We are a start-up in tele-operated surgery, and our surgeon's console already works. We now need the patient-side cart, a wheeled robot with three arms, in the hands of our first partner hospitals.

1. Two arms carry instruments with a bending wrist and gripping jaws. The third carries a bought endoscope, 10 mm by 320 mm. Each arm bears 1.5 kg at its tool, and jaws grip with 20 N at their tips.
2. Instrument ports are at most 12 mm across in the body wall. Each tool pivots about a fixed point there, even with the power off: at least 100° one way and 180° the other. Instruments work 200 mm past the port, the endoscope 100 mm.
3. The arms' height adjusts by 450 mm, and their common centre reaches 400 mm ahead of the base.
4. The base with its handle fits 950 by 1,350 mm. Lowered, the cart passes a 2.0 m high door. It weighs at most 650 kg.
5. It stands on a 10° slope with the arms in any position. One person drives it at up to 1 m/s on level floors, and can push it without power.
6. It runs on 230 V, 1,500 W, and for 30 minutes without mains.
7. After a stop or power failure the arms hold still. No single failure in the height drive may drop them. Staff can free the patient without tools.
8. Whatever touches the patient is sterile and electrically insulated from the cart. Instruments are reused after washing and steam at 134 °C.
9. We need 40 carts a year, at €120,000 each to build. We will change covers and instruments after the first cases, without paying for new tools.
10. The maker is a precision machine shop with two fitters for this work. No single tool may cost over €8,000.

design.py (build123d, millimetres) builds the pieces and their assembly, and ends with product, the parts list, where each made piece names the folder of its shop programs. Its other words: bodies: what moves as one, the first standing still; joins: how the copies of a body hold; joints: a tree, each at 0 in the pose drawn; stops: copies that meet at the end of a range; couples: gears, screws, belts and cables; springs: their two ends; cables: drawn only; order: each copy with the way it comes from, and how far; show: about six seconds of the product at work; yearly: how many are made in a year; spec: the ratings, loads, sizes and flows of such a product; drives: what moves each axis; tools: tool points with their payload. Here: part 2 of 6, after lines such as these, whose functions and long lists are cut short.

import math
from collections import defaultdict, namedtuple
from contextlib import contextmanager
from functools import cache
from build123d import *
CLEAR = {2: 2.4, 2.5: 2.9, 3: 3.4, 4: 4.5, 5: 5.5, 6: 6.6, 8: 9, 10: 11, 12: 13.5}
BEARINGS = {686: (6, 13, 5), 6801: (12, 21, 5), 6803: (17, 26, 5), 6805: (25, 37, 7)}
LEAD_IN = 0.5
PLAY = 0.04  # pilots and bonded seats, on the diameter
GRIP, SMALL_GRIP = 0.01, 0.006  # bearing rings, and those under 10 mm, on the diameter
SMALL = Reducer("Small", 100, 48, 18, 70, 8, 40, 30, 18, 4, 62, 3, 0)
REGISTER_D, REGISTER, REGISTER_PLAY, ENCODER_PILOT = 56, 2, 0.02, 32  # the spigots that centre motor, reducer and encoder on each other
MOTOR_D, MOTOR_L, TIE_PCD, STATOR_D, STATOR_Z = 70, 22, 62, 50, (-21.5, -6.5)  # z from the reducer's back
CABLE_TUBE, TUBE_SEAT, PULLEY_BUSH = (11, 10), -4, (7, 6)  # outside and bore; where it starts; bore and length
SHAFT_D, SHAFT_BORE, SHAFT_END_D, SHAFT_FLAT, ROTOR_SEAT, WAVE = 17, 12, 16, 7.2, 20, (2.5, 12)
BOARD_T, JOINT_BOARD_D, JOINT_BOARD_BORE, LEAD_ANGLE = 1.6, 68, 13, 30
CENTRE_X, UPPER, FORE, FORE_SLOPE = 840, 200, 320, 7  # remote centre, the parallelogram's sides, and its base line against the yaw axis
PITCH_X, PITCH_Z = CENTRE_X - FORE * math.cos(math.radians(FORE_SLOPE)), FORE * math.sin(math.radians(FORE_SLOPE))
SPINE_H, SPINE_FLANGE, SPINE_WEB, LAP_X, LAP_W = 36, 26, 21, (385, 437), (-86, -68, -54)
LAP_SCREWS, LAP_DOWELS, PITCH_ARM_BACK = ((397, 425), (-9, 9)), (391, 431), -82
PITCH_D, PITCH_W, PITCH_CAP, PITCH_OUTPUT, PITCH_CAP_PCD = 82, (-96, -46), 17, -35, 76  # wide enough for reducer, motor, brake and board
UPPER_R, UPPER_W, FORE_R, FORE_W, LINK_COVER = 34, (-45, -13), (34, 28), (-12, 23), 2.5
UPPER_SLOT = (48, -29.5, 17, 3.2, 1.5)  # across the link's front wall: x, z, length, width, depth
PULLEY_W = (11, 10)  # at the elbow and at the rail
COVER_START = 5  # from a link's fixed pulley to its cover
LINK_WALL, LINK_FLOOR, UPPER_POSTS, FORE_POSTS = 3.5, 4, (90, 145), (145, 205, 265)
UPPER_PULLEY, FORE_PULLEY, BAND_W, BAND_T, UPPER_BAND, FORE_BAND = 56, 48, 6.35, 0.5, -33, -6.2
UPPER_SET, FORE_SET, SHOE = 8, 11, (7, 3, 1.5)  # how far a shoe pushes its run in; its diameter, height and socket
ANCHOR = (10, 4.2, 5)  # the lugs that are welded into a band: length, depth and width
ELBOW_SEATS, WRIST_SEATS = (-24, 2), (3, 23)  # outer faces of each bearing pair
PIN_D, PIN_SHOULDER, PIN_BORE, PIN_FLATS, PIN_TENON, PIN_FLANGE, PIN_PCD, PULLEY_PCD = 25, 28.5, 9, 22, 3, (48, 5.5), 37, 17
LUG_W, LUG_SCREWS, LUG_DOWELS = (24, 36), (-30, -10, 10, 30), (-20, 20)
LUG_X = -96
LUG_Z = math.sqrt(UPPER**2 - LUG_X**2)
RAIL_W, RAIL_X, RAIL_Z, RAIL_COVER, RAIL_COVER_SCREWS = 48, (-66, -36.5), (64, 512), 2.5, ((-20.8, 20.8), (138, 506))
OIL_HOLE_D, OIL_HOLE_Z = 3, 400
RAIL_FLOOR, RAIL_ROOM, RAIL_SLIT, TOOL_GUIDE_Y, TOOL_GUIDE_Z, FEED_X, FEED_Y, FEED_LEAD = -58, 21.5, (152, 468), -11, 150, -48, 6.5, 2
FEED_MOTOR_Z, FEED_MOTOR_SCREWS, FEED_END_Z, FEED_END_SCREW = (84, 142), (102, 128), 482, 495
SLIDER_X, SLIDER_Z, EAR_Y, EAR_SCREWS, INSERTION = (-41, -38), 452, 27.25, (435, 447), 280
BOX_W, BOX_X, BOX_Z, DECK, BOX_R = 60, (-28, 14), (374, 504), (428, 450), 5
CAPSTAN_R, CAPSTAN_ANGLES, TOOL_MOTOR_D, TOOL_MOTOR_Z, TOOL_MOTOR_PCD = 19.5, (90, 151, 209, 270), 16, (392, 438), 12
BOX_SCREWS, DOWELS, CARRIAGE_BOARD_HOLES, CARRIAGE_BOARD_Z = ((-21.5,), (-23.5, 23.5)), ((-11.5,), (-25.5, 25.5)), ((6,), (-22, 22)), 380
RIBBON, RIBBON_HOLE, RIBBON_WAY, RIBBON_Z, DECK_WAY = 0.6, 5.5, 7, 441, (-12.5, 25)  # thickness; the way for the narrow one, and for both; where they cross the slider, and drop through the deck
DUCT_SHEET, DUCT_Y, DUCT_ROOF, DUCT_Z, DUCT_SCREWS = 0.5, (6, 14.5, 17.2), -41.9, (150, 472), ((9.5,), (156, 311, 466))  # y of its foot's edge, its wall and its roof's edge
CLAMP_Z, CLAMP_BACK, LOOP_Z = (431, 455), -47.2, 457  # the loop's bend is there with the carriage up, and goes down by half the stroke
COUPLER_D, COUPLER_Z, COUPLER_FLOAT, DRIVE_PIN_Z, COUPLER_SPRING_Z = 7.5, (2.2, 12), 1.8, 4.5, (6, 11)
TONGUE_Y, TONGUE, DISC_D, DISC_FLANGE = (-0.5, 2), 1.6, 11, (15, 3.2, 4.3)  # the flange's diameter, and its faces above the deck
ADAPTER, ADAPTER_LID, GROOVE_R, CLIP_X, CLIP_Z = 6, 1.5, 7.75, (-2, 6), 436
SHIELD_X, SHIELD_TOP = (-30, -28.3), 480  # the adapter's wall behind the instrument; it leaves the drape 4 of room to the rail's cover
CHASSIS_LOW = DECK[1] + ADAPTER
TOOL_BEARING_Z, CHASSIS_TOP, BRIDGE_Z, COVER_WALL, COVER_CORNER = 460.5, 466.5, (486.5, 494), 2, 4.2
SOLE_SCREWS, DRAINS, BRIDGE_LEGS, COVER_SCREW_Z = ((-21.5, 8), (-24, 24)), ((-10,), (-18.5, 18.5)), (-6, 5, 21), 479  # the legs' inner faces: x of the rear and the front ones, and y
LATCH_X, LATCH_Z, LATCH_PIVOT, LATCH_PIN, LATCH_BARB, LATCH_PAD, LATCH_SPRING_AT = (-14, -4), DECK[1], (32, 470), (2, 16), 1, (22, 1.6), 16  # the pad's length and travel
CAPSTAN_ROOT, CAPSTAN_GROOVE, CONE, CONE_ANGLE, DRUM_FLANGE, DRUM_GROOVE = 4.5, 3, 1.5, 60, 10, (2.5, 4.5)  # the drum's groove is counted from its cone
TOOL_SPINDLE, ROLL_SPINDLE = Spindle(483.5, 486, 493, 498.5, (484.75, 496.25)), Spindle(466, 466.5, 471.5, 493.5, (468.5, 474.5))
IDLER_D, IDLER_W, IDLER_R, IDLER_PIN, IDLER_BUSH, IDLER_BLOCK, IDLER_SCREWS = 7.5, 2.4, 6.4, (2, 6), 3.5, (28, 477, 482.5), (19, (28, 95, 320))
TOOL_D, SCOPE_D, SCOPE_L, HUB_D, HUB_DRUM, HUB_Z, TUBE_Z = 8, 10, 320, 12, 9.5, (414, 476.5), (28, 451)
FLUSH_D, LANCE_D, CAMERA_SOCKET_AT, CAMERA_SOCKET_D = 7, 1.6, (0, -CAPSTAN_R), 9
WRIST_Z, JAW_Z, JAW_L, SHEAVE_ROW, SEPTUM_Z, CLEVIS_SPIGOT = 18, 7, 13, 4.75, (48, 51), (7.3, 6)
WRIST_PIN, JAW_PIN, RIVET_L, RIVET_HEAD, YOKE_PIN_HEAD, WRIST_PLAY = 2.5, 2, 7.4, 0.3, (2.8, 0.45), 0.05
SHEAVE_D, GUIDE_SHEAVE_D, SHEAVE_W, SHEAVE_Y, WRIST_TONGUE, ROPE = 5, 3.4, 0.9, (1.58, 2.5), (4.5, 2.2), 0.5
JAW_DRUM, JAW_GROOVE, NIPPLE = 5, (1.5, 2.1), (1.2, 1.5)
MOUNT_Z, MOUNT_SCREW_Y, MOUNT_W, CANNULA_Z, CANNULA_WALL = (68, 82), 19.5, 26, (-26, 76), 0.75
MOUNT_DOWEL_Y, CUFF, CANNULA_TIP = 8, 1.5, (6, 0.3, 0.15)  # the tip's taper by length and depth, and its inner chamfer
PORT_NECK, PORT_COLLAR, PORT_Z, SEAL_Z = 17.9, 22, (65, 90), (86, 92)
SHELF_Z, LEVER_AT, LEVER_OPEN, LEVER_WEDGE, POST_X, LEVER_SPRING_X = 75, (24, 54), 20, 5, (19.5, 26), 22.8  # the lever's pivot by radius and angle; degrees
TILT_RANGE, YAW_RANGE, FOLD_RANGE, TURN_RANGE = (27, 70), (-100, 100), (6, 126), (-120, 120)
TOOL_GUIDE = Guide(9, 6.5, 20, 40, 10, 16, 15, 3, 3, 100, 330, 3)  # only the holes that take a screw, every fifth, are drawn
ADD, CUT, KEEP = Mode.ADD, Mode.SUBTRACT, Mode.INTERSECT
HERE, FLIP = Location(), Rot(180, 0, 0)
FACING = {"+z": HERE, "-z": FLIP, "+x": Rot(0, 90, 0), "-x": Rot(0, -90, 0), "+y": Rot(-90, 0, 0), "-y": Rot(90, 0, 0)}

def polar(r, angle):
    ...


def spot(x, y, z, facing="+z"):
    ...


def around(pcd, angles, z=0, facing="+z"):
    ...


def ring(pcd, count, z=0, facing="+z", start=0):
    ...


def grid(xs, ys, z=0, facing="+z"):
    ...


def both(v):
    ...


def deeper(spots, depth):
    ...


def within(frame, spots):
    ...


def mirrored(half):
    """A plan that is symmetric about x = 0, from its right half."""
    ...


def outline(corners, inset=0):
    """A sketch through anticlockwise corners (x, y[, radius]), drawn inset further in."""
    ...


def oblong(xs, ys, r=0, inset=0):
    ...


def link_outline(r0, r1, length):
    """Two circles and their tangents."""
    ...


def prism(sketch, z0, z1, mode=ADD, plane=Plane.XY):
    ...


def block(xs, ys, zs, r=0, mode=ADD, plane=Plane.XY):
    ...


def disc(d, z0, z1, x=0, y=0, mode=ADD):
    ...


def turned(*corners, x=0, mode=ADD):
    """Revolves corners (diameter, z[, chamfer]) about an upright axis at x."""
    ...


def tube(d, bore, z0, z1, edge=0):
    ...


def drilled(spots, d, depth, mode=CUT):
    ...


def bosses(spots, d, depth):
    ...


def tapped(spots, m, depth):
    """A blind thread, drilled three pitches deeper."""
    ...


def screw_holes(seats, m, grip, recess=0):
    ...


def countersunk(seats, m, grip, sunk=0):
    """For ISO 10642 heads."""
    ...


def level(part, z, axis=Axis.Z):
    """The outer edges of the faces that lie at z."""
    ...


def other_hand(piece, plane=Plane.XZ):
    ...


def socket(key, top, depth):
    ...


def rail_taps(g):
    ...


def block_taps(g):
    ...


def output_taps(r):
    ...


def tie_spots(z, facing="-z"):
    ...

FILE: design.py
def pitch_cap_spots(z):
    return ring(PITCH_CAP_PCD, 3, z, "-z")


def pitch_dowel_spots(z, hand=1):
    return [Pos(x - PITCH_X, hand * PITCH_Z, z) for x in LAP_DOWELS]


MID_LEAN = 180 - sum(FOLD_RANGE) / 2 - FORE_SLOPE
ANCHORS = {  # the pulley's diameter and x, the band's edge that the screw comes from, and the right arm's angle at which the anchor stays under the wrap
    "housing": (UPPER_PULLEY, 0, UPPER_BAND + BAND_W, "+z", 180 - MID_LEAN),
    "elbow": (UPPER_PULLEY, 0, UPPER_BAND, "-z", -MID_LEAN - FORE_SLOPE),
    "link": (FORE_PULLEY, UPPER, FORE_BAND + BAND_W, "+z", MID_LEAN + FORE_SLOPE - 180),
    "rail": (FORE_PULLEY, 0, FORE_BAND, "-z", 0),
}


def anchor_place(pulley, hand=1):
    """On the pulley's axis, with x toward the anchor."""
    _, x, z, facing, angle = ANCHORS[pulley]
    return Pos(x, 0, z) * Rot(0, 0, hand * angle) * FACING[facing]


def anchor_seat(d):
    return Pos((d - ANCHOR[1]) / 2, 0, 0)


def anchor_pocket(pulley):
    """Its flanks take the band's pull; the screw only keeps the anchor in."""
    (length, depth, width), d, place = ANCHOR, ANCHORS[pulley][0], anchor_place(pulley)
    block((d / 2 - depth, d / 2 + 1.6), both((length + REGISTER_PLAY) / 2), (-width, 3), 1.6, CUT, Plane(place))
    tapped(deeper([place * anchor_seat(d)], width), 2, 3.6)


def band_anchor(d):
    length, depth, width = ANCHOR
    with BuildPart() as lug:
        block((d / 2 - depth, d), both(length / 2), (-width, 0), 1.7)
        disc(d, -width, 0, mode=KEEP)
        drilled([anchor_seat(d)], 2.2, width)
    return lug.part


def shoe_spots(d, length, z, inward):
    """Where the shoes bear on a band, facing the link's walls."""
    return [spot(length / 2, y * (d / 2 + BAND_T - inward), z + BAND_W / 2, facing) for y, facing in ((1, "+y"), (-1, "-y"))]


UPPER_SHOES, FORE_SHOES = shoe_spots(UPPER_PULLEY, UPPER, UPPER_BAND, UPPER_SET), shoe_spots(FORE_PULLEY, FORE, FORE_BAND, FORE_SET)


def shoe_pads(d, length, wall, zs):
    """The walls swell inward, for longer threads at the shoes' screws."""
    for turn in (0, 180):
        prism(Pos(length / 2, 0) * Rot(0, 0, turn) * outline(mirrored([(4, d / 2 + BAND_T + 0.5), (24, wall + 1)])), *zs)


def make_pitch_housing():
    """Its nose is the fixed pulley of the upper link's band."""
    (back, front), wall, tip = PITCH_W, PITCH_OUTPUT - SMALL.nose, UPPER_BAND + 8
    x0, x1 = (x - PITCH_X for x in LAP_X)
    with BuildPart() as housing:
        disc(PITCH_D, back, front)
        with BuildSketch() as arm:
            Circle(PITCH_D / 2)
            add(outline([(x0, PITCH_Z - 17, 6), (x1, PITCH_Z - 17, 20), (-60, -4, 20), (-30, -8), (-8, 30), (-50, 36, 30), (x1, PITCH_Z + 15, 30), (x0, PITCH_Z + 17, 6)]))
            fillet([v for v in arm.vertices() if v.X < 0 and abs(math.hypot(v.X, v.Y) - PITCH_D / 2) < 0.01], 5.5)
        prism(arm.sketch, PITCH_ARM_BACK, LAP_W[2])
        block((x0 - 1, x1 + 0.5), both(PITCH_D), (PITCH_ARM_BACK, LAP_W[1]), mode=CUT)
        turned((0, front), (UPPER_PULLEY, front), (UPPER_PULLEY, tip, LEAD_IN), (0, tip))
        turned((0, tip), (44, tip), (44, PITCH_OUTPUT - 0.3), (SMALL.nose_d, PITCH_OUTPUT - 0.3), (SMALL.nose_d, wall + LEAD_IN), (SMALL.nose_d + 1, wall),
               (MOTOR_D + 0.2, wall), (MOTOR_D + 0.2, back + LEAD_IN), (MOTOR_D + 1.2, back), (0, back), mode=CUT)
        drilled(tie_spots(front, "+z"), 3, front - wall)
        tapped(pitch_cap_spots(back), 2.5, 7)
        anchor_pocket("housing")
        drilled(pitch_dowel_spots(LAP_W[2]), 4 - GRIP, LAP_W[2] - LAP_W[1])
        drilled([spot(x - PITCH_X, PITCH_Z + y, LAP_W[1], "-z") for x in LAP_SCREWS[0] for y in LAP_SCREWS[1]], 5, LAP_W[2] - LAP_W[1])
        block((-PITCH_D / 2 - 1, -MOTOR_D / 2 + 3), both(4.5), (back, back + 9), mode=CUT)  # harness
    return housing.part


def make_left_pitch_housing():
    return other_hand(make_pitch_housing())


def make_pitch_cap():
    back = PITCH_W[0]
    with BuildPart() as cap:
        disc(PITCH_D, back - PITCH_CAP, back)
        fillet(level(cap.part, back - PITCH_CAP), 5)
        disc(MOTOR_D + 1, back - PITCH_CAP + LINK_COVER, back, mode=CUT)
        screw_holes(pitch_cap_spots(back - 4), 2.5, 4, PITCH_CAP)
        block((-PITCH_D / 2 + 2, -MOTOR_D / 2 + 3), both(4.5), (back - 10, back), mode=CUT)  # harness
    return cap.part


def bearing_pair_bore(x, seats):
    d, width = BEARINGS[6805][1] - GRIP, BEARINGS[6805][2]
    low, high = seats
    turned((0, low), (d + 0.6, low), (d, low + 0.3), (d, low + width), (d - 3.5, low + width), (d - 3.5, high - width), (d, high - width), (d, high - 0.3), (d + 0.6, high), (0, high), x=x, mode=CUT)


def link_cover_seats(posts, z):
    return grid(posts, (0,), z, "-z")


def link_body(radii, length, w, inside, floor):
    """A trough, let down for its cover."""
    with BuildPart(mode=Mode.PRIVATE) as body:
        prism(link_outline(*radii, length), *w)
        fillet(level(body.part, w[1]), 3)
        prism(inside, w[0], floor, CUT)
        block((COVER_START - 0.3, length + radii[1] + 1), both(radii[0] + 1), (w[0], w[0] + LINK_COVER), mode=CUT)
        fillet(level(body.part, w[0]), 1.5)
    return body.part


def upper_hub_seats():
    return deeper(output_taps(SMALL), 4.5 - UPPER_W[1])


@cache
def make_upper_link():
    """The boss at its far end is the fixed pulley of the fore link's band."""
    rim, face = UPPER_W[0] + LINK_COVER, UPPER_W[1]
    floor = face - LINK_FLOOR
    slot_x, slot_z, slot_l, slot_w, slot_depth = UPPER_SLOT
    with BuildPart() as link:
        add(link_body((UPPER_R, UPPER_R), UPPER, UPPER_W, link_outline(UPPER_R - LINK_WALL, UPPER_R - LINK_WALL, UPPER), floor))
        turned((0, floor), (43, floor), (43, PITCH_OUTPUT), (SMALL.bore - PLAY, PITCH_OUTPUT), (SMALL.bore - PLAY, PITCH_OUTPUT - 2.5, LEAD_IN), (0, PITCH_OUTPUT - 2.5))
        disc(43, ELBOW_SEATS[0], floor, UPPER)
        turned((0, face), (FORE_PULLEY, face), (FORE_PULLEY, ELBOW_SEATS[1], LEAD_IN), (0, ELBOW_SEATS[1]), x=UPPER)
        bearing_pair_bore(UPPER, ELBOW_SEATS)
        bosses(link_cover_seats(UPPER_POSTS, rim), 9, floor - rim)
        tapped(link_cover_seats(UPPER_POSTS, rim), 3, 9)
        anchor_pocket("link")
        shoe_pads(UPPER_PULLEY, UPPER, UPPER_R - LINK_WALL, (rim, floor))
        drilled(deeper(UPPER_SHOES, -UPPER_SET - 8), 3, 8)
        screw_holes(upper_hub_seats(), 4, 20, 4.5)
        with BuildSketch() as slot:
            with Locations((slot_x, slot_z)):
                SlotOverall(slot_l, slot_w, rotation=90)
        prism(slot.sketch, -UPPER_R, slot_depth - UPPER_R, CUT, Plane.XZ)
        disc(SHAFT_BORE, rim, floor - 2, mode=CUT)
        block((0, 26), both(3.25), (rim, floor - 2), mode=CUT)  # flat cable
    return link.part


def make_left_upper_link():
    return other_hand(make_upper_link())


def pin_flange_seats(z):
    return ring(PIN_PCD, 4, z, start=45)


def pin_seat(top, bottom):
    """Recess, pilot and threads for a pivot pin's flange."""
    floor = top - PIN_FLANGE[1]
    turned((0, top), (PIN_FLANGE[0] + 0.4, top), (PIN_FLANGE[0] + 0.4, floor), (PIN_SHOULDER + 0.6, floor), (PIN_SHOULDER, floor - 0.3), (PIN_SHOULDER, bottom), (0, bottom), mode=CUT)
    drilled(pin_flange_seats(floor), 4, floor - bottom)


def make_fore_link():
    rim, face = FORE_W[0] + LINK_COVER, FORE_W[1]
    inside = link_outline(FORE_R[0] - LINK_WALL, FORE_R[1] - 3, FORE)
    with BuildPart() as link:
        add(link_body(FORE_R, FORE, FORE_W, inside, WRIST_SEATS[0]))
        for start, floor in ((-FORE_R[0], face - 12), (30, face - LINK_FLOOR)):
            with BuildSketch() as pocket:
                add(inside)
                add(oblong((start, FORE - 26), both(FORE_R[0])), mode=KEEP)
                fillet([v for v in pocket.vertices() if v.X > 20], 6.5)
            prism(pocket.sketch, rim, floor, CUT)
        pin_seat(face, face - 12)
        bearing_pair_bore(FORE, WRIST_SEATS)
        bosses(link_cover_seats(FORE_POSTS, rim), 9, face - LINK_FLOOR - rim)
        tapped(link_cover_seats(FORE_POSTS, rim), 3, 9)
        shoe_pads(FORE_PULLEY, FORE, sum(FORE_R) / 2 - LINK_WALL, (rim, face - LINK_FLOOR))
        drilled(deeper(FORE_SHOES, -FORE_SET - 8), 3, 8)
    return link.part


def link_cover(radii, length, z, posts, pulley):
    """Open round the fixed pulley, so that it slides off with the arm in one piece."""
    with BuildPart() as cover:
        prism(link_outline(*radii, length), z, z + LINK_COVER)
        block((-radii[0] - 1, COVER_START), both(radii[0] + 1), (z, z + LINK_COVER), mode=CUT)
        disc(pulley + 1.5, z, z + LINK_COVER, mode=CUT)
        fillet(level(cover.part, z), 1.5)
        countersunk(link_cover_seats(posts, z), 3, LINK_COVER)
    return cover.part


def make_upper_cover():
    return link_cover((UPPER_R, UPPER_R), UPPER, UPPER_W[0], UPPER_POSTS, UPPER_PULLEY)


def make_fore_cover():
    return link_cover(FORE_R, FORE, FORE_W[0], FORE_POSTS, FORE_PULLEY)


def pulley_spots(z):
    return ring(PULLEY_PCD, 4, z, "-z", 45)


def pivot_pin(top, seats, cable_z):
    """Hollow, with a tenon that turns its pulley."""
    (low, high), under = seats, top - PIN_FLANGE[1]
    end = low - PIN_TENON
    with BuildPart() as pin:
        turned((0, top), (PIN_FLANGE[0], top, LEAD_IN), (PIN_FLANGE[0], under), (PIN_SHOULDER - PLAY, under), (PIN_SHOULDER - PLAY, high, 0.3), (PIN_D + GRIP, high),
               (PIN_D + GRIP, end, 0.3), (PIN_BORE, end), (PIN_BORE, cable_z + 3.5), (0, cable_z + 3.5))
        for y in both(1):
            block(both(PIN_D), (y * PIN_FLATS / 2, y * PIN_D), (end, low + 0.3), mode=CUT)  # the step stands back, so that the pulley bears on the ring alone
        countersunk(pin_flange_seats(top), 4, PIN_FLANGE[1])
        tapped(pulley_spots(end), 3, 7)
        drilled([spot(PIN_SHOULDER / 2, 0, cable_z, "+x")], RIBBON_HOLE, 12)
    return pin.part


def make_elbow_pin():
    return pivot_pin(FORE_W[1], ELBOW_SEATS, 7)


def make_rail_pin():
    return pivot_pin(LUG_W[1], WRIST_SEATS, LUG_W[0] + 2.8)


def bearing_spacer(seats):
    """Takes the screws' force from one inner ring to the other; 0.01 shorter than the link's land is a light preload."""
    width = BEARINGS[6805][2]
    with BuildPart() as spacer:
        tube(PIN_SHOULDER, PIN_D + 0.1, seats[0] + width, seats[1] - width - 0.01)
    return spacer.part


def band_pulley(d, top, width, anchor):
    """Its hub bears on the inner ring at z = top."""
    with BuildPart() as pulley:
        turned((PIN_BORE, top), (PIN_SHOULDER + 1, top), (PIN_SHOULDER + 1, top - 1), (d, top - 1, LEAD_IN), (d, top - width, LEAD_IN), (PIN_BORE, top - width, LEAD_IN))
        with BuildSketch() as mortise:
            Circle(PIN_D / 2 + 0.1)
            Rectangle(2 * PIN_D, PIN_FLATS + PLAY, mode=KEEP)
        prism(mortise.sketch, top - PIN_TENON - 0.2, top, CUT)
        screw_holes(pulley_spots(top - 6.8), 3, 4, width - 6.8)
        anchor_pocket(anchor)
    return pulley.part


def make_pulley_bush():
    """The flat cable twists in it."""
    bore, length = PULLEY_BUSH
    with BuildPart() as bush:
        turned((bore, 0, LEAD_IN), (PIN_BORE - 0.1, 0), (PIN_BORE - 0.1, length), (bore, length))
    return bush.part


def make_elbow_pulley():
    return band_pulley(UPPER_PULLEY, ELBOW_SEATS[0], PULLEY_W[0], "elbow")


def make_left_elbow_pulley():
    return other_hand(make_elbow_pulley())


def make_rail_pulley():
    return band_pulley(FORE_PULLEY, WRIST_SEATS[0], PULLEY_W[1], "rail")


def band_outline(r, length, inward):
    near, far = ((length + s * SHOE[0]) / 2 for s in both(1))
    with BuildSketch() as sketch:
        add(link_outline(r, r, length))
        for y in both(1):
            Polygon(*[(0, y * r), (near, y * (r - inward)), (far, y * (r - inward)), (length, y * r), (length / 2, y * (r + 1))][::y], align=None, mode=CUT)
        add(Circle(r, mode=Mode.PRIVATE))
        add(Pos(length, 0) * Circle(r, mode=Mode.PRIVATE))
    return sketch.sketch


def band(d, length, z, inward):
    """Five plies of 0.1, each welded to both anchors; they are drawn as one."""
    with BuildPart() as loop:
        prism(band_outline(d / 2 + BAND_T, length, inward), z, z + BAND_W)
        prism(band_outline(d / 2, length, inward), z, z + BAND_W, CUT)
    return loop.part


def make_band_shoe():
    """z from the band."""
    d, height, socket = SHOE
    with BuildPart() as shoe:
        turned((0, 0), (d, 0), (d, height, 0.3), (3.1, height), (3.1, height - socket), (0, height - socket))
    return shoe.part


def make_upper_band():
    return band(UPPER_PULLEY, UPPER, UPPER_BAND, UPPER_SET)


def make_fore_band():
    return band(FORE_PULLEY, FORE, FORE_BAND, FORE_SET)


LUG_REACH = (RAIL_X[0] + RAIL_FLOOR) / 2 - LUG_X


def lug_seats():
    return grid((LUG_REACH,), LUG_SCREWS, LUG_W[1] - 4.5)


def make_rail_lug():
    x, y = polar(FORE_R[1], 102)
    with BuildPart() as lug:
        with BuildSketch(Plane.XY.offset(LUG_W[0])):
            Circle(FORE_R[1])
            add(outline([(x, -y), (LUG_REACH + 10, -38, 8), (LUG_REACH + 10, 38, 8), (x, y)]))
        extrude(amount=LUG_W[1] - LUG_W[0])
        pin_seat(LUG_W[1], LUG_W[0])
        screw_holes(lug_seats(), 4, 8, 4.5)
        drilled(grid((LUG_REACH,), LUG_DOWELS, LUG_W[1]), 3 + GRIP, LUG_W[1] - LUG_W[0])
        block((0, LUG_REACH + 4), both(4), (LUG_W[0], LUG_W[0] + 5), 3.5, CUT)  # flat cable
    return lug.part


# ---------------------------------------------------------------- instrument rail and carriage

ON_RAIL = Location(Plane(origin=(RAIL_FLOOR, TOOL_GUIDE_Y, 0), x_dir=(0, 0, 1), z_dir=(1, 0, 0)))


def front_spots(x, ys, zs, facing="+x"):
    return [spot(x, y, z, facing) for y in ys for z in zs]


def mount_seats():
    return front_spots(RAIL_X[1] + CUFF + 6, both(MOUNT_SCREW_Y), (sum(MOUNT_Z) / 2,))


def mount_dowels(x, facing="+x"):
    return front_spots(x, both(MOUNT_DOWEL_Y), (sum(MOUNT_Z) / 2,), facing)


def duct_seats():
    return front_spots(RAIL_FLOOR + DUCT_SHEET, *DUCT_SCREWS)


def feed_seats():
    return front_spots(RAIL_FLOOR + 4, (-9,), FEED_MOTOR_SCREWS), front_spots(RAIL_FLOOR + 4, (FEED_Y,), (FEED_END_SCREW,))


def make_instrument_rail():
    half, front = RAIL_W / 2, RAIL_X[1]
    with BuildPart() as rail:
        block(both(half), RAIL_Z, RAIL_X, 3, plane=Plane.YZ)
        chamfer(level(rail.part, RAIL_X[0], Axis.X), 1)
        block(both(half - 6), (FEED_MOTOR_Z[0] - 4, RAIL_SLIT[0] + 10), (RAIL_FLOOR, front), 4.2, CUT, Plane.YZ)
        block(both(RAIL_ROOM), (RAIL_SLIT[0] - 6, FEED_END_SCREW + 6), (RAIL_FLOOR, front), 4.2, CUT, Plane.YZ)
        block((SLIDER_X[0] - 0.7, front), both(half), RAIL_SLIT, mode=CUT)
        tapped(front_spots(front, *RAIL_COVER_SCREWS), 2.5, 7.5)
        tapped(deeper(mount_seats(), CUFF + 6), 3, 10)  # with wire inserts, which aren't drawn
        drilled(mount_dowels(front), 3 - GRIP, 8)
        drilled(deeper(duct_seats(), DUCT_SHEET), 2.5, RAIL_FLOOR - RAIL_X[0])
        drilled(within(ON_RAIL * Pos(TOOL_GUIDE_Z, 0, 0), rail_taps(TOOL_GUIDE)) + deeper(sum(feed_seats(), []), 4), 3, RAIL_FLOOR - RAIL_X[0])
        for facing, y in (("+y", half), ("-y", -half)):
            tapped([spot(LUG_X + LUG_REACH, y, LUG_Z + z, facing) for z in LUG_SCREWS], 4, 10)
            drilled([spot(LUG_X + LUG_REACH, y, LUG_Z + z, facing) for z in LUG_DOWELS], 3 - GRIP, 7)
        drilled([spot(LUG_X + LUG_REACH, half, LUG_Z, "+y")], RIBBON_HOLE, RAIL_W)  # flat cable
        block((DUCT_Y[0], RAIL_ROOM), (LUG_Z - 6.5, LUG_Z + 6.5), (RAIL_X[0] + 1.5, RAIL_FLOOR), 4.2, CUT, Plane.YZ)
    return rail.part


def make_ribbon_duct():
    """Its wall keeps the ribbons' loop off the feed screw, and its roof keeps it out of the slit."""
    (foot, wall, edge), t, floor, roof = DUCT_Y, DUCT_SHEET, RAIL_FLOOR, DUCT_ROOF
    with BuildPart() as duct:
        prism(outline([(floor, foot), (floor + t, foot), (floor + t, wall - t, t), (roof, wall - t, 2 * t), (roof, edge), (roof - t, edge), (roof - t, wall, t), (floor, wall, 2 * t)]), *DUCT_Z)
        screw_holes(duct_seats(), 2.5, t)
    return duct.part


CLAMP_POST = DUCT_Y[2] + 0.35, RAIL_ROOM - 0.35
CLAMP_SEAT = spot(SLIDER_X[1], sum(CLAMP_POST) / 2, CLAMP_Z[0] + 3.7, "+x")


def make_ribbon_clamp():
    """The ribbons are laced onto its tongue, which runs under the duct's roof; its lip lies against the slider's edge."""
    with BuildPart() as clamp:
        block((CLAMP_BACK, CLAMP_BACK + 2), (DUCT_Y[1] + 0.5, CLAMP_POST[1]), CLAMP_Z)
        block((CLAMP_BACK, SLIDER_X[0]), CLAMP_POST, (CLAMP_Z[0], RIBBON_Z - RIBBON_WAY / 2))
        block((CLAMP_BACK, SLIDER_X[0] + 1.5), CLAMP_POST, (CLAMP_Z[0], CLAMP_Z[0] + 0.98))
        drilled([CLAMP_SEAT], 2, SLIDER_X[1] - CLAMP_BACK)
    return clamp.part


def rail_cover_seats():
    return front_spots(RAIL_X[1] + RAIL_COVER - 1, *RAIL_COVER_SCREWS)


def make_rail_cover():
    with BuildPart() as cover:
        block(both(RAIL_W / 2), (MOUNT_Z[1] + 0.5, RAIL_Z[1]), (RAIL_X[1], RAIL_X[1] + RAIL_COVER), 3, plane=Plane.YZ)
        screw_holes(rail_cover_seats(), 2.5, RAIL_COVER, 1)
        drilled(front_spots(RAIL_X[1] + RAIL_COVER, (TOOL_GUIDE_Y,), (OIL_HOLE_Z,)), OIL_HOLE_D, RAIL_COVER)  # the guide is oiled through it
    return cover.part


def make_feed_motor():
    with BuildPart() as motor:
        disc(19, *FEED_MOTOR_Z, FEED_X, FEED_Y)
        block((RAIL_FLOOR, RAIL_FLOOR + 4), (-14, FEED_Y + 4), (FEED_MOTOR_SCREWS[0] - 6, FEED_MOTOR_SCREWS[1] + 6))
        disc(6.06, FEED_MOTOR_Z[1] - 16, FEED_MOTOR_Z[1], FEED_X, FEED_Y, CUT)
        screw_holes(feed_seats()[0], 3, 4)
    return motor.part


def make_feed_screw():
    with BuildPart() as screw:
        disc(6, FEED_MOTOR_Z[1] - 15.95, FEED_END_Z + 6, FEED_X, FEED_Y)
    return screw.part


def make_feed_bearing():
    with BuildPart() as support:
        block((RAIL_FLOOR, SLIDER_X[0]), (FEED_Y - 7, FEED_Y + 7), (FEED_END_Z, FEED_END_Z + 8))
        block((RAIL_FLOOR, RAIL_FLOOR + 4), (FEED_Y - 7, FEED_Y + 7), (FEED_END_Z, FEED_END_SCREW + 4))
        disc(6.06, FEED_END_Z, FEED_END_Z + 6.05, FEED_X, FEED_Y, CUT)
        screw_holes(feed_seats()[1], 3, 4)
    return support.part


def nut_taps():
    return front_spots(SLIDER_X[0], (FEED_Y + 1.5,), (SLIDER_Z - 7, SLIDER_Z + 7))


def make_feed_nut():
    with BuildPart() as nut:
        block((FEED_X - 7, SLIDER_X[0]), (FEED_Y - 7, FEED_Y + 7), (SLIDER_Z - 11, SLIDER_Z + 11))
        disc(6.06, SLIDER_Z - 11, SLIDER_Z + 11, FEED_X, FEED_Y, CUT)
        drilled(nut_taps(), 3, 3.7)
    return nut.part


def slider_seats():
    return deeper(within(ON_RAIL * Pos(SLIDER_Z, 0, 0), block_taps(TOOL_GUIDE)), -9.5)


def ear_seats():
    return front_spots(SLIDER_X[0], both(EAR_Y), EAR_SCREWS, "-x")


def make_slider():
    """Its ears reach out through the slits behind the rail's cover."""
    with BuildPart() as slider:
        block(both(BOX_W / 2), (SLIDER_Z - 20, SLIDER_Z + 16), SLIDER_X, 2, plane=Plane.YZ)
        block((TOOL_GUIDE_Y - 10, TOOL_GUIDE_Y + 10), (SLIDER_Z - 14, SLIDER_Z + 14), (RAIL_FLOOR + TOOL_GUIDE.top, SLIDER_X[0]), 2, plane=Plane.YZ)
        countersunk(slider_seats(), 3, 10, 0.5)  # sunk, so that the screws go 2.5 into the 3 mm threads of the MGN9H block
        countersunk(deeper(nut_taps(), -3), 3, 3)
        screw_holes(ear_seats(), 2.5, 3)
        countersunk([CLAMP_SEAT], 2, 3)
        block((CLAMP_POST[0], DECK_WAY[1] + 1.5), [RIBBON_Z + z for z in both(RIBBON_WAY / 2)], SLIDER_X, 1.6, CUT, Plane.YZ)
    return slider.part


def capstan_spots(z, angles=CAPSTAN_ANGLES):
    return [Rot(0, 0, a) * Pos(CAPSTAN_R, 0, z) for a in angles]


def motor_face_spots(z):
    return grid((0,), both(TOOL_MOTOR_PCD / 2), z)


def box_outline(inset=0, groove=True):
    """The carriage's plan, grooved for the instrument's hub."""
    with BuildSketch() as plan:
        add(oblong(BOX_X, both(BOX_W / 2), BOX_R, inset))
        if groove:
            add(link_outline(GROOVE_R + inset, GROOVE_R + inset, BOX_X[1] + 1), mode=CUT)
    return plan.sketch


def make_motor_deck():
    low, top = DECK
    with BuildPart() as deck:
        prism(box_outline(), low, top)
        for y in both(1):
            block((SLIDER_X[1], BOX_X[0] + BOX_R), (y * (RAIL_W / 2 + 0.5), y * BOX_W / 2), DECK)
            for (x0, x1), zs in ((LATCH_X, (LATCH_Z - 4.4, LATCH_Z + 3)), (CLIP_X, (CLIP_Z - 4.4, CLIP_Z))):  # for the instrument's barbs, and the adapter's
                block((x0 - 2.5, x1 + 2.5), zs, (y * BOX_W / 2, y * (BOX_W / 2 - LATCH_BARB - 0.2)), 2.1, CUT, Plane.XZ)
        drilled(capstan_spots(TOOL_MOTOR_Z[1]), TOOL_MOTOR_D + 0.2, TOOL_MOTOR_Z[1] - low)
        drilled(capstan_spots(top), 17, 9.5)
        drilled(capstan_spots(top), COUPLER_D + 0.5, top - low)
        drilled([s * f for s in capstan_spots(top) for f in motor_face_spots(0)], CLEAR[2], top - low)
        tapped(front_spots(SLIDER_X[1], both(EAR_Y), EAR_SCREWS, "-x"), 2.5, 6)
        tapped(grid(*BOX_SCREWS, low, "-z"), 2.5, 5)
        drilled(grid(*DOWELS, top), 2.98, 5)
        drilled([spot(SLIDER_X[1], DECK_WAY[1], RIBBON_Z, "-x")], RIBBON_WAY, DECK_WAY[0] - 1 - SLIDER_X[1])  # the ribbons
        disc(RIBBON_WAY - 0.2, low, RIBBON_Z + 1, *DECK_WAY, CUT)
    return deck.part


def make_tool_motor():
    """z from its mounting face."""
    with BuildPart() as motor:
        disc(TOOL_MOTOR_D, TOOL_MOTOR_Z[0] - TOOL_MOTOR_Z[1], 0)
        disc(3.06, -8, 0, mode=CUT)
        drilled(motor_face_spots(0), 2, 4.5)
    return motor.part


def make_tool_motor_shaft():
    with BuildPart() as shaft:
        turned((0, -7.95), (2.96, -7.95), (2.96, COUPLER_SPRING_Z[0]), (0, COUPLER_SPRING_Z[0]))
        drilled([spot(2, 0, DRIVE_PIN_Z, "+x")], 1 - GRIP, 4)
    return shaft.part


def tongue(d, z, way):
    """Leaves of a round end the tongue that stands on z, or cuts the slot that takes one."""
    if way > 0:
        for ys in ((-d, TONGUE_Y[0]), (TONGUE_Y[1], d)):
            block(both(d), ys, (z, z + TONGUE), mode=CUT)
    else:
        block(both(d), (TONGUE_Y[0] - 0.03, TONGUE_Y[1] + 0.03), (z, z + TONGUE + 0.2), mode=CUT)


def coil_spring(name):
    """Drawn as a tube."""
    wire, outer, _, _, fitted = SPRINGS[name]
    with BuildPart() as coil:
        tube(outer, outer - 2 * wire, 0, fitted)
    return coil.part

def make_coupler():
    """Gives way under the adapter's disc, and springs into its slot as the motor turns; z from the motor's face."""
    low, top = COUPLER_Z
    with BuildPart() as coupler:
        turned((0, low), (COUPLER_D, low, 0.3), (COUPLER_D, top + TONGUE, 0.3), (0, top + TONGUE))
        tongue(COUPLER_D, top, 1)
        drilled([spot(0, 0, low, "-z")], 3, COUPLER_SPRING_Z[1] - low)
        prism(Pos(0, DRIVE_PIN_Z) * Rot(0, 0, 90) * link_outline(0.54, 0.54, COUPLER_FLOAT), *both(COUPLER_D), CUT, Plane.YZ)
    return coupler.part


def make_adapter_plate(angles=CAPSTAN_ANGLES):
    """Sterile barrier and insulation between carriage and instrument; it comes sterile with the drape, whose film is bonded to its rim and wall, and is used once."""
    low, top, side, (back, face) = DECK[1], CHASSIS_LOW - ADAPTER_LID, BOX_W / 2, SHIELD_X
    clip = [(side - 0.5, top), (side - 0.5, top - 2.5), (side + 0.3, top - 2.5), (side + 0.3, CLIP_Z - 0.05), (side - 0.7, CLIP_Z - 0.05), (side - 0.7, CLIP_Z - 1),
            (side + 2, CLIP_Z - 6.5), (side + 3.6, CLIP_Z - 6.5), (side + 2, CLIP_Z - 2), (side + 2, top)]
    with BuildPart() as plate:
        prism(box_outline(), low, top)
        prism(link_outline(GROOVE_R + 1, GROOVE_R + 1, BOX_X[1]), low, top)
        prism(link_outline(GROOVE_R - 0.25, GROOVE_R - 0.25, BOX_X[1]), HUB_Z[0] - 6, low)  # lines the carriage's groove
        prism(link_outline(GROOVE_R - 1.25, GROOVE_R - 1.25, BOX_X[1]), HUB_Z[0] - 6, top, CUT)
        block((BOX_X[1], BOX_W), both(side), (HUB_Z[0] - 6, top), mode=CUT)
        prism(outline([(back, low), (BOX_X[0] + 1, low), (BOX_X[0] + 1, top), (face, top), (face, SHIELD_TOP - 3), (back + 0.9, SHIELD_TOP), (back, SHIELD_TOP)]), *both(RAIL_W / 2), plane=Plane.XZ)
        drilled(capstan_spots(top, angles), DISC_D + 0.6, ADAPTER)
        drilled(capstan_spots(top, angles), DISC_FLANGE[0] + 0.6, top - low - DISC_FLANGE[1] + COUPLER_FLOAT + 0.1)
        drilled(grid(*DOWELS, top), 3.2, ADAPTER)
        prism(outline(clip), *CLIP_X, plane=Plane.YZ)
        prism(outline([(-y, z) for y, z in reversed(clip)]), *CLIP_X, plane=Plane.YZ)
    return plate.part


def make_endoscope_adapter_plate():
    return make_adapter_plate(CAPSTAN_ANGLES[:1])


def make_adapter_lid():
    """Its pegs locate the instrument."""
    low = CHASSIS_LOW - ADAPTER_LID
    with BuildPart() as lid:
        prism(box_outline(), low, CHASSIS_LOW)
        drilled(capstan_spots(CHASSIS_LOW), DISC_D + 0.6, ADAPTER_LID)
        bosses(grid(*DOWELS, CHASSIS_LOW + 3), 2.9, 3)
        chamfer(level(lid.part, CHASSIS_LOW + 3), LEAD_IN)
    return lid.part


def make_adapter_disc():
    """Rides on its sprung coupler: it sinks under a capstan that is out of line, and springs into the slot as the motor turns; z from the deck."""
    flange, under, over = DISC_FLANGE
    with BuildPart() as link:
        turned((0, 0), (DISC_D, 0, 0.3), (DISC_D, under), (flange, under), (flange, over), (DISC_D, over), (DISC_D, ADAPTER + TONGUE, 0.3), (0, ADAPTER + TONGUE))
        tongue(DISC_D, ADAPTER, 1)
        tongue(DISC_D, 0, -1)
    return link.part


def make_carriage_cover():
    low, top = BOX_Z[0], DECK[0]
    with BuildPart() as cover:
        prism(box_outline(), low, top)
        chamfer(level(cover.part, low), 1)
        prism(box_outline(1.6), low + 2, top, CUT)
        bosses(grid(*BOX_SCREWS, top), 11, top - low - 1)
        screw_holes(grid(*BOX_SCREWS, top - 4, "-z"), 2.5, 4, top - low)
        bosses(grid(*CARRIAGE_BOARD_HOLES, CARRIAGE_BOARD_Z), 6, CARRIAGE_BOARD_Z - low - 2)
        drilled(grid(*CARRIAGE_BOARD_HOLES, CARRIAGE_BOARD_Z), 1.75, 5.4)
    return cover.part


def make_carriage_board():
    with BuildPart() as board:
        with BuildSketch():
            add(box_outline(2.2))
            for y in both(1):
                add(oblong((BOX_X[0] - 5, BOX_SCREWS[0][0] + 6), (y * 17.5, y * BOX_W), 1), mode=CUT)
        extrude(amount=BOARD_T)
        drilled(grid(*CARRIAGE_BOARD_HOLES, BOARD_T), 2.4, BOARD_T)
    return board.part


LEVER_X, LEVER_Y = polar(*LEVER_AT)
LEVER_Z = MOUNT_Z[0], SHELF_Z - 0.1
POST_Y = LEVER_Y - (POST_X[1] - LEVER_X) * math.tan(math.radians(LEVER_OPEN))
LEVER_SPRING = spot(LEVER_SPRING_X, POST_Y - 2, sum(LEVER_Z) / 2, "+y")
SPRINGS = {  # wire, outside, active coils, free and fitted length
    "Coupler spring": (0.3, 2.8, 5, 6.8, COUPLER_SPRING_Z[1] - COUPLER_SPRING_Z[0]),
    "Lever spring": (0.5, 4, 8, 13, 10),
    "Latch spring": (0.4, 4, 3.5, 6.8, 4.6),
}


def make_cannula_mount():
    """Open to the front, so that the arm docks to a cannula that is already in the patient; it is steam sterilised, and goes on over the drape with two thumb screws."""
    (low, top), back, half, slot = MOUNT_Z, RAIL_X[1] + CUFF, MOUNT_W / 2, PORT_NECK / 2 + 0.05
    foot, edge = back + 6, MOUNT_SCREW_Y + 4
    with BuildPart() as mount:
        prism(outline([(back, -edge), (foot, -edge, 1), (foot, -half, 3.2), (9, -half, 1), (9, -slot - 1.5), (6, -slot), (6, slot), (POST_X[1] - 4, slot), (POST_X[1], slot + 2, 1),
                       (POST_X[1], LEVER_Y + 4.5, 4), (LEVER_X - 5, LEVER_Y + 4.5, 6), (-4, half, 6.5), (foot, half, 3.2), (foot, edge, 1), (back, edge)]), low, top)
        prism(link_outline(slot, slot, POST_X[1]), low, top, CUT)
        prism(outline([(-1.5, 0), (POST_X[0], 0), (POST_X[0], POST_Y), (2 * POST_X[1], POST_Y), (2 * POST_X[1], MOUNT_W), (-12, MOUNT_W), (-12, half), (-1.5, half)]), low, SHELF_Z, CUT)
        screw_holes(mount_seats(), 3, 6)
        drilled(mount_dowels(back, "-x"), 3 + PLAY, 8)
        drilled([Pos(LEVER_X, LEVER_Y, top)], 3, top - SHELF_Z)
        drilled([LEVER_SPRING * FLIP], 4.2, 3)
    return mount.part


def make_drape_cuff():
    """Bonded into the drape, it is the sterile barrier between rail and cannula mount."""
    with BuildPart() as cuff:
        block(both(RAIL_W / 2 + 1), (RAIL_Z[0] - 1, MOUNT_Z[1] + 0.2), (RAIL_X[1], RAIL_X[1] + CUFF), 1, plane=Plane.YZ)
        screw_holes(deeper(mount_seats(), 6) + mount_dowels(RAIL_X[1] + CUFF), 3, CUFF)
    return cuff.part


def make_thumb_screw():
    """DIN 464, M3 x 16."""
    with BuildPart() as screw:
        turned((0, -16), (3, -16, 0.3), (3, 0), (6, 0), (6, 5), (12, 5, 0.3), (12, 7.5, 0.3), (0, 7.5))
    return screw.part


def make_cannula_lever():
    """The cannula's neck pushes the cam aside, and is then wedged by it; a squeeze on the tail frees it."""
    (reach, angle), pivot = LEVER_AT, Vector(LEVER_X, LEVER_Y)
    centre = pivot + Vector(polar((reach - PORT_NECK / 2) * math.tan(math.radians(LEVER_WEDGE)), angle + 90))
    cam = [centre + Vector(polar(centre.length - PORT_NECK / 2, 180 + angle + a)) for a in (-8, 0, 9)]
    heel = MOUNT_W / 2 + 1.5
    with BuildPart() as lever:
        with BuildSketch() as plan:
            with BuildLine():
                ThreePointArc(*cam)
                FilletPolyline(cam[2], (POST_X[0] - 2, POST_Y - 1), (POST_X[0] - 2, LEVER_Y), (POST_X[1] + 5, LEVER_Y), (POST_X[1] + 5, LEVER_Y + 9), (LEVER_X - 3, LEVER_Y + 5),
                               (-5, heel + 4.5), (-5, heel), (cam[0].X, heel), cam[0], radius=2.1)
            make_face()
        prism(plan.sketch, *LEVER_Z)
        disc(4.05, *LEVER_Z, LEVER_X, LEVER_Y, CUT)
        drilled(deeper([LEVER_SPRING], -SPRINGS["Lever spring"][-1]), 4.2, 5)
    return lever.part


def make_lever_screw():
    """z from its shoulder."""
    grip = SHELF_Z - MOUNT_Z[0] + 0.05
    with BuildPart() as screw:
        turned((0, -6), (3, -6, 0.3), (3, 0), (4, 0), (4, grip), (7, grip), (7, grip + 3, 0.3), (0, grip + 3))
        socket(2, grip + 3, 1.8)
    return screw.part


def cannula(tool):
    """Its tip is tapered, chamfered inside, tumbled round and polished."""
    (tip, top), (taper, depth, edge), d = CANNULA_Z, CANNULA_TIP, tool + 2
    with BuildPart() as port:
        turned((d - 2 * CANNULA_WALL, tip, edge), (d - 2 * depth, tip), (d, tip + taper), (d, top), (d - 2 * CANNULA_WALL, top, 2 * edge))
    return port.part


def cannula_head(tool):
    """Insulates the cannula from the arm; the seal grips behind its lip."""
    (low, top), seat, under, over = PORT_Z, tool + 2 + PLAY, MOUNT_Z[0] - 0.1, MOUNT_Z[1]
    with BuildPart() as head:
        turned((seat, low, 0.3), (PORT_COLLAR, low, 1), (PORT_COLLAR, under), (PORT_NECK, under), (PORT_NECK, over), (PORT_COLLAR, over), (PORT_COLLAR, SEAL_Z[0]), (17.6, SEAL_Z[0]),
               (17.6, top - 2), (19, top - 2), (19, top, LEAD_IN), (14, top), (14, CANNULA_Z[1] + 3), (tool + 1, CANNULA_Z[1] + 1), (tool + 1, CANNULA_Z[1]), (seat, CANNULA_Z[1]))
    return head.part


def cannula_seal(tool):
    """The lip seals on the shaft; the duckbill under it shuts when the tool is out, and is drawn open."""
    (low, top), rim = SEAL_Z, PORT_Z[1]
    with BuildPart() as seal:
        turned((17.6, low), (PORT_COLLAR, low), (PORT_COLLAR, top, 1), (tool + 3, top), (tool, top - 1), (tool, top - 1.6), (12.4, top - 1.6), (12.4, low), (tool, CANNULA_Z[1] + 4),
               (tool + 1.2, CANNULA_Z[1] + 4), (13.8, low), (13.8, rim), (19, rim), (19, rim - 2), (17.6, rim - 2))
    return seal.part


# ---------------------------------------------------------------- instrument

def instrument_room(inset=0):
    """The plan inside the cover."""
    return oblong(BOX_X, both(BOX_W / 2), COVER_CORNER + COVER_WALL, COVER_WALL + inset)


def sole_seats():
    return grid(*SOLE_SCREWS, CHASSIS_LOW + 2.7, "-z")


def make_instrument_sole():
    """Shuts the five bearings into the chassis, and insulates it from below."""
    low, top = CHASSIS_LOW, TOOL_BEARING_Z
    with BuildPart() as sole:
        prism(box_outline(groove=False), low, top)
        drilled(capstan_spots(top), DISC_D + 0.6, top - low)
        disc(BEARINGS[6801][1] - 2, low, top, mode=CUT)
        drilled(grid(*DOWELS, top) + grid(*DRAINS, top), 3.1, top - low)
        screw_holes(sole_seats(), 2.5, top - low, 2.7)
    return sole.part


def make_instrument_chassis():
    low, top = TOOL_BEARING_Z, CHASSIS_TOP
    with BuildPart() as chassis:
        prism(instrument_room(0.05), low, top)
        for spots, code in ((capstan_spots(0), 686), ([HERE], 6801)):
            _, d, width = BEARINGS[code]
            drilled(deeper(spots, -top), d - 2, 2)
            drilled(deeper(spots, -low - width), d - GRIP, width)
        drilled(grid(*DRAINS, top), 3.1, top - low)
        screw_holes(grid(*SOLE_SCREWS, top), 2.5, top - low)
    return chassis.part


def idler_frames(run):
    """At the idlers of the lower (0) or upper (1) runs: each stands level with its groove, and its x is the tangent to its capstan."""
    aim = math.degrees(math.asin((CAPSTAN_ROOT + ROPE) / 2 / CAPSTAN_R))
    return [Rot(0, 0, a + both(aim)[run]) * Pos(IDLER_R, 0, TOOL_SPINDLE.runs[run] - IDLER_D / 2) for a in CAPSTAN_ANGLES[1:]]


def idler_ways(run):
    """Slots for three idlers round the cables' way down, and cradles for their pins, which the cables pull home."""
    for frame in idler_frames(run):
        block((-IDLER_R, IDLER_D / 2 + 1.2), both(IDLER_W / 2 + WRIST_PLAY), (-7, 2), 1.1, CUT, Plane(frame))
        block(both(IDLER_PIN[0] / 2 + 0.01), both(IDLER_PIN[1] / 2 + 1.2), (-IDLER_PIN[0] / 2, 2), 0.8, CUT, Plane(frame))
    disc(7.5, IDLER_BLOCK[1], BRIDGE_Z[1], mode=CUT)


def cover_seats():
    return [spot(sum(LATCH_X) / 2, y * BOX_W / 2, COVER_SCREW_Z, facing) for y, facing in ((1, "+y"), (-1, "-y"))]


def make_cable_bridge():
    """Stands on four legs, and carries the capstans' upper bearings and the upper idlers."""
    (low, top), (rear, front, y), d = BRIDGE_Z, BRIDGE_LEGS, BEARINGS[686][1]
    with BuildPart() as bridge:
        for side in both(1):
            for xs in ((-BOX_W, rear), (front, BOX_W)):
                block(xs, (side * y, side * BOX_W), (CHASSIS_TOP, low), 2)
        prism(instrument_room(0.05), CHASSIS_TOP, low, KEEP)
        prism(instrument_room(0.05), low, top)
        drilled(capstan_spots(top), d - 2, top - low)
        drilled(capstan_spots(top), d - GRIP, top - low - 1)
        idler_ways(1)
        screw_holes(around(*IDLER_SCREWS, top), 2.5, top - low)
        tapped(grid(*SOLE_SCREWS, CHASSIS_TOP, "-z"), 2.5, 7.5)
        drilled(cover_seats(), 2, BOX_W / 2 - y)
    return bridge.part


def make_idler_block():
    """Hangs under the bridge with the lower idlers."""
    d, low, top = IDLER_BLOCK
    with BuildPart() as stand:
        disc(d, low, top)
        prism(instrument_room(0.4), low, top, KEEP)
        idler_ways(0)
        bosses(around(*IDLER_SCREWS, BRIDGE_Z[0]), 5.5, BRIDGE_Z[0] - top)
        drilled(around(*IDLER_SCREWS, BRIDGE_Z[0]), 2.5, BRIDGE_Z[0] - low)
    return stand.part


def sheave(d, width, bore):
    """The groove's flanks flare, and are tumbled round; z from its middle."""
    side, rim, root = width / 2, d + 0.3, d - ROPE
    with BuildPart() as wheel:
        turned((bore, -side), (rim, -side), (rim, -0.32), (root, -0.2), (root, 0.2), (rim, 0.32), (rim, side), (bore, side))
    return wheel.part


def make_idler():
    return sheave(IDLER_D, IDLER_W, IDLER_BUSH - 0.03)


def make_wrist_sheave():
    return sheave(SHEAVE_D, SHEAVE_W, WRIST_PIN + WRIST_PLAY)


def make_guide_sheave():
    return sheave(GUIDE_SHEAVE_D, SHEAVE_W, JAW_PIN + WRIST_PLAY)


def make_guide_spacer():
    with BuildPart() as spacer:
        tube(GUIDE_SHEAVE_D, JAW_PIN + 0.1, *both(WRIST_TONGUE[1] / 2))
    return spacer.part


def make_idler_bush():
    with BuildPart() as bush:
        tube(IDLER_BUSH, IDLER_PIN[0] + 0.03, *both(IDLER_W / 2))
    return bush.part


LATCH_WALL, LATCH_OPEN = BOX_W / 2 - LATCH_PIVOT[0], math.degrees(math.asin(LATCH_PAD[1] / LATCH_PAD[0]))
LATCH_SPRING = spot(LATCH_WALL - 0.8, LATCH_SPRING_AT, 0, "+x")


def latch_frames():
    """At each lever's pivot: x outward, y up, z along the pin."""
    return [Location(Plane(origin=(sum(LATCH_X) / 2, y * LATCH_PIVOT[0], LATCH_PIVOT[1]), x_dir=(0, y, 0), z_dir=(y, 0, 0))) for y in both(1)]


def make_latch_lever():
    """A squeeze of 4 N on the pad draws the barb from under the sterile adapter, with 0.4 to spare."""
    (pad, travel), wall, catch = LATCH_PAD, LATCH_WALL, LATCH_Z - 0.05 - LATCH_PIVOT[1]
    with BuildPart() as lever:
        prism(outline([(wall + travel, pad), (wall + travel, 5), (wall + 0.4, 2), (wall + 0.4, catch + 7), (wall, catch + 4), (wall, catch), (wall - LATCH_BARB, catch),
                       (wall - LATCH_BARB, catch - 1), (wall + 0.7, catch - 4), (0.8, catch - 4, 1), (2.5, -4), (2.5, 4), (3.3, 10), (3.3, pad, 1.5)]), *both((LATCH_X[1] - LATCH_X[0]) / 2))
        disc(LATCH_PIN[0] + 0.1, *both(LATCH_PIN[1]), mode=CUT)
        drilled(deeper([LATCH_SPRING], -SPRINGS["Latch spring"][-1]), 4.3, 3)
    return lever.part


def instrument_cover(port_at, port_d):
    """It comes down to the sole, so that no metal of the drive lies open."""
    low, top, half = TOOL_BEARING_Z, BOX_Z[1], LATCH_PIN[1] / 2 + 0.5
    with BuildPart() as cover:
        prism(box_outline(groove=False), low, top)
        fillet(level(cover.part, top), 3)
        prism(instrument_room(), low, top - 2.5, CUT)
        for frame in latch_frames():
            for z in both(1):
                block((LATCH_WALL - 1, 2.5), both(5), (z * ((LATCH_X[1] - LATCH_X[0]) / 2 + 0.1), z * half), plane=Plane(frame))
            drilled([frame * Pos(0, 0, half)], LATCH_PIN[0], 2 * half)
            drilled([frame * LATCH_SPRING * FLIP], 4.3, 1)
        countersunk(cover_seats(), 2, COVER_WALL)
        drilled([Pos(*port_at, top)], port_d + 0.1, 3)
    return cover.part


def make_instrument_cover():
    return instrument_cover((0, 0), FLUSH_D)


def make_endoscope_cover():
    return instrument_cover(CAMERA_SOCKET_AT, CAMERA_SOCKET_D)


def make_flush_port():
    """Female Luer cone to ISO 80369-7; the water goes down its lance, comes back up the shaft and leaves by the drains."""
    face, tip = BOX_Z[1], SEPTUM_Z[1] + 5
    with BuildPart() as port:
        turned((1, tip), (LANCE_D, tip), (LANCE_D, face - 6), (FLUSH_D, face - 6, LEAD_IN), (FLUSH_D, face), (7.8, face), (7.8, face + 3, 0.3), (4.3, face + 3), (3.85, face - 4.5), (1, face - 4.5))
    return port.part


def make_camera_socket():
    """Push-pull socket of size 0B; z from its flange."""
    with BuildPart() as shell:
        turned((0, -11), (CAMERA_SOCKET_D, -11, LEAD_IN), (CAMERA_SOCKET_D, 0), (11, 0), (11, 1.2, 0.3), (7, 1.2), (7, -7), (0, -7))
    return shell.part


CONE_TAPER = 2 * math.tan(math.radians(CONE_ANGLE / 2))


def make_capstan(s=TOOL_SPINDLE):
    low, (d, _, width), groove_top = CHASSIS_LOW + 0.2, BEARINGS[686], s.groove + CAPSTAN_GROOVE
    with BuildPart() as capstan:
        turned((0, low), (DISC_D, low, 0.3), (DISC_D, TOOL_BEARING_Z - 0.8), (8, TOOL_BEARING_Z - 0.8), (8, TOOL_BEARING_Z), (d + SMALL_GRIP, TOOL_BEARING_Z), (d + SMALL_GRIP, TOOL_BEARING_Z + width),
               (d - PLAY, TOOL_BEARING_Z + width), (d - PLAY, s.groove), (CAPSTAN_ROOT, s.groove), (CAPSTAN_ROOT, groove_top), (d - PLAY, groove_top), (d - PLAY, s.cone),
               (d - PLAY - CONE_TAPER * CONE, s.cone + CONE), (0, s.cone + CONE))
        tongue(DISC_D, low, -1)
        tapped([Pos(0, 0, s.cone + CONE)], 2.5, 4.2)
        drilled([spot(d / 2, 0, s.anchor, "+x")], 0.8, d)  # the cable's end is crimped behind it
    return capstan.part


def make_capstan_drum(s=TOOL_SPINDLE):
    """Takes the loop's other end; it is turned until the cable is taut, and then drawn tight on the capstan's cone; the roll's runs on into the upper bearing."""
    (low, high), d = (s.cone + z for z in DRUM_GROOVE), BEARINGS[686][0] - PLAY
    neck = [(d, high + 1), (d, s.top, 0.3)] if s.top > high + 1 else []
    with BuildPart() as drum:
        turned((d, s.cone), (DRUM_FLANGE, s.cone), (DRUM_FLANGE, low), (CAPSTAN_ROOT, low), (CAPSTAN_ROOT, high), (DRUM_FLANGE, high), (DRUM_FLANGE, high + 1), *neck,
               (2.7, s.top), (2.7, s.cone + (d - 2.7) / CONE_TAPER))
        disc(0.8, s.cone, high + 1, DRUM_FLANGE / 2 - 1.2, mode=CUT)
    return drum.part


def hub_nipples():
    """Each of the roll's two runs is anchored in a pocket of the hub."""
    return [spot(x * ((HUB_DRUM + ROPE) / 2 + 0.4 - NIPPLE[1]), 0, z, facing) for x, z, facing in zip((1, -1), ROLL_SPINDLE.runs, ("+x", "-x"))]


def shaft_hub(tool):
    (low, top), groove, floor = HUB_Z, CHASSIS_TOP + 0.5, TUBE_Z[1] + LEAD_IN
    with BuildPart() as hub:
        turned((tool + PLAY, low), (HUB_D, low, 0.3), (HUB_D, TOOL_BEARING_Z - 2), (HUB_D + 2.5, TOOL_BEARING_Z - 2), (HUB_D + 2.5, TOOL_BEARING_Z), (HUB_D + GRIP, TOOL_BEARING_Z),
               (HUB_D + GRIP, groove), (HUB_DRUM, groove), (HUB_DRUM, top - 1), (HUB_D - 0.2, top - 1), (HUB_D - 0.2, top, 0.3), (6.5, top), (6.5, floor), (tool + PLAY, floor))
        drilled([place * FLIP for place in hub_nipples()], NIPPLE[0] + 0.05, 2)
    return hub.part


def make_instrument_hub():
    return shaft_hub(TOOL_D)


def make_endoscope_hub():
    return shaft_hub(SCOPE_D)


def make_instrument_shaft():
    """Its black is PTFE, on which it slides in the cannula."""
    with BuildPart() as shaft:
        tube(TOOL_D, TOOL_D - 1, *TUBE_Z)
        drilled([spot(0, 0, TUBE_Z[0], "-z")], CLEVIS_SPIGOT[0], CLEVIS_SPIGOT[1] + 0.5)
    return shaft.part


def make_endoscope():
    with BuildPart() as scope:
        disc(SCOPE_D, TUBE_Z[1] - SCOPE_L, TUBE_Z[1])
        drilled(grid((0,), both(2.2), TUBE_Z[1] - SCOPE_L, "-z"), 3.4, 0.5)
    return scope.part


def strands(axis):
    """Where the two runs of a cable loop pass the wrist pin: x and y. A jaw's closing run comes straight from its drum; the other crosses over round a sheave on the yoke."""
    r, (inner, outer) = SHEAVE_D / 2, SHEAVE_Y
    return {"wrist": [(x, 0) for x in both((WRIST_TONGUE[0] + ROPE) / 2)], "jaw A": [(r, -inner), (-r, outer)], "jaw B": [(-r, inner), (r, -outer)]}[axis]
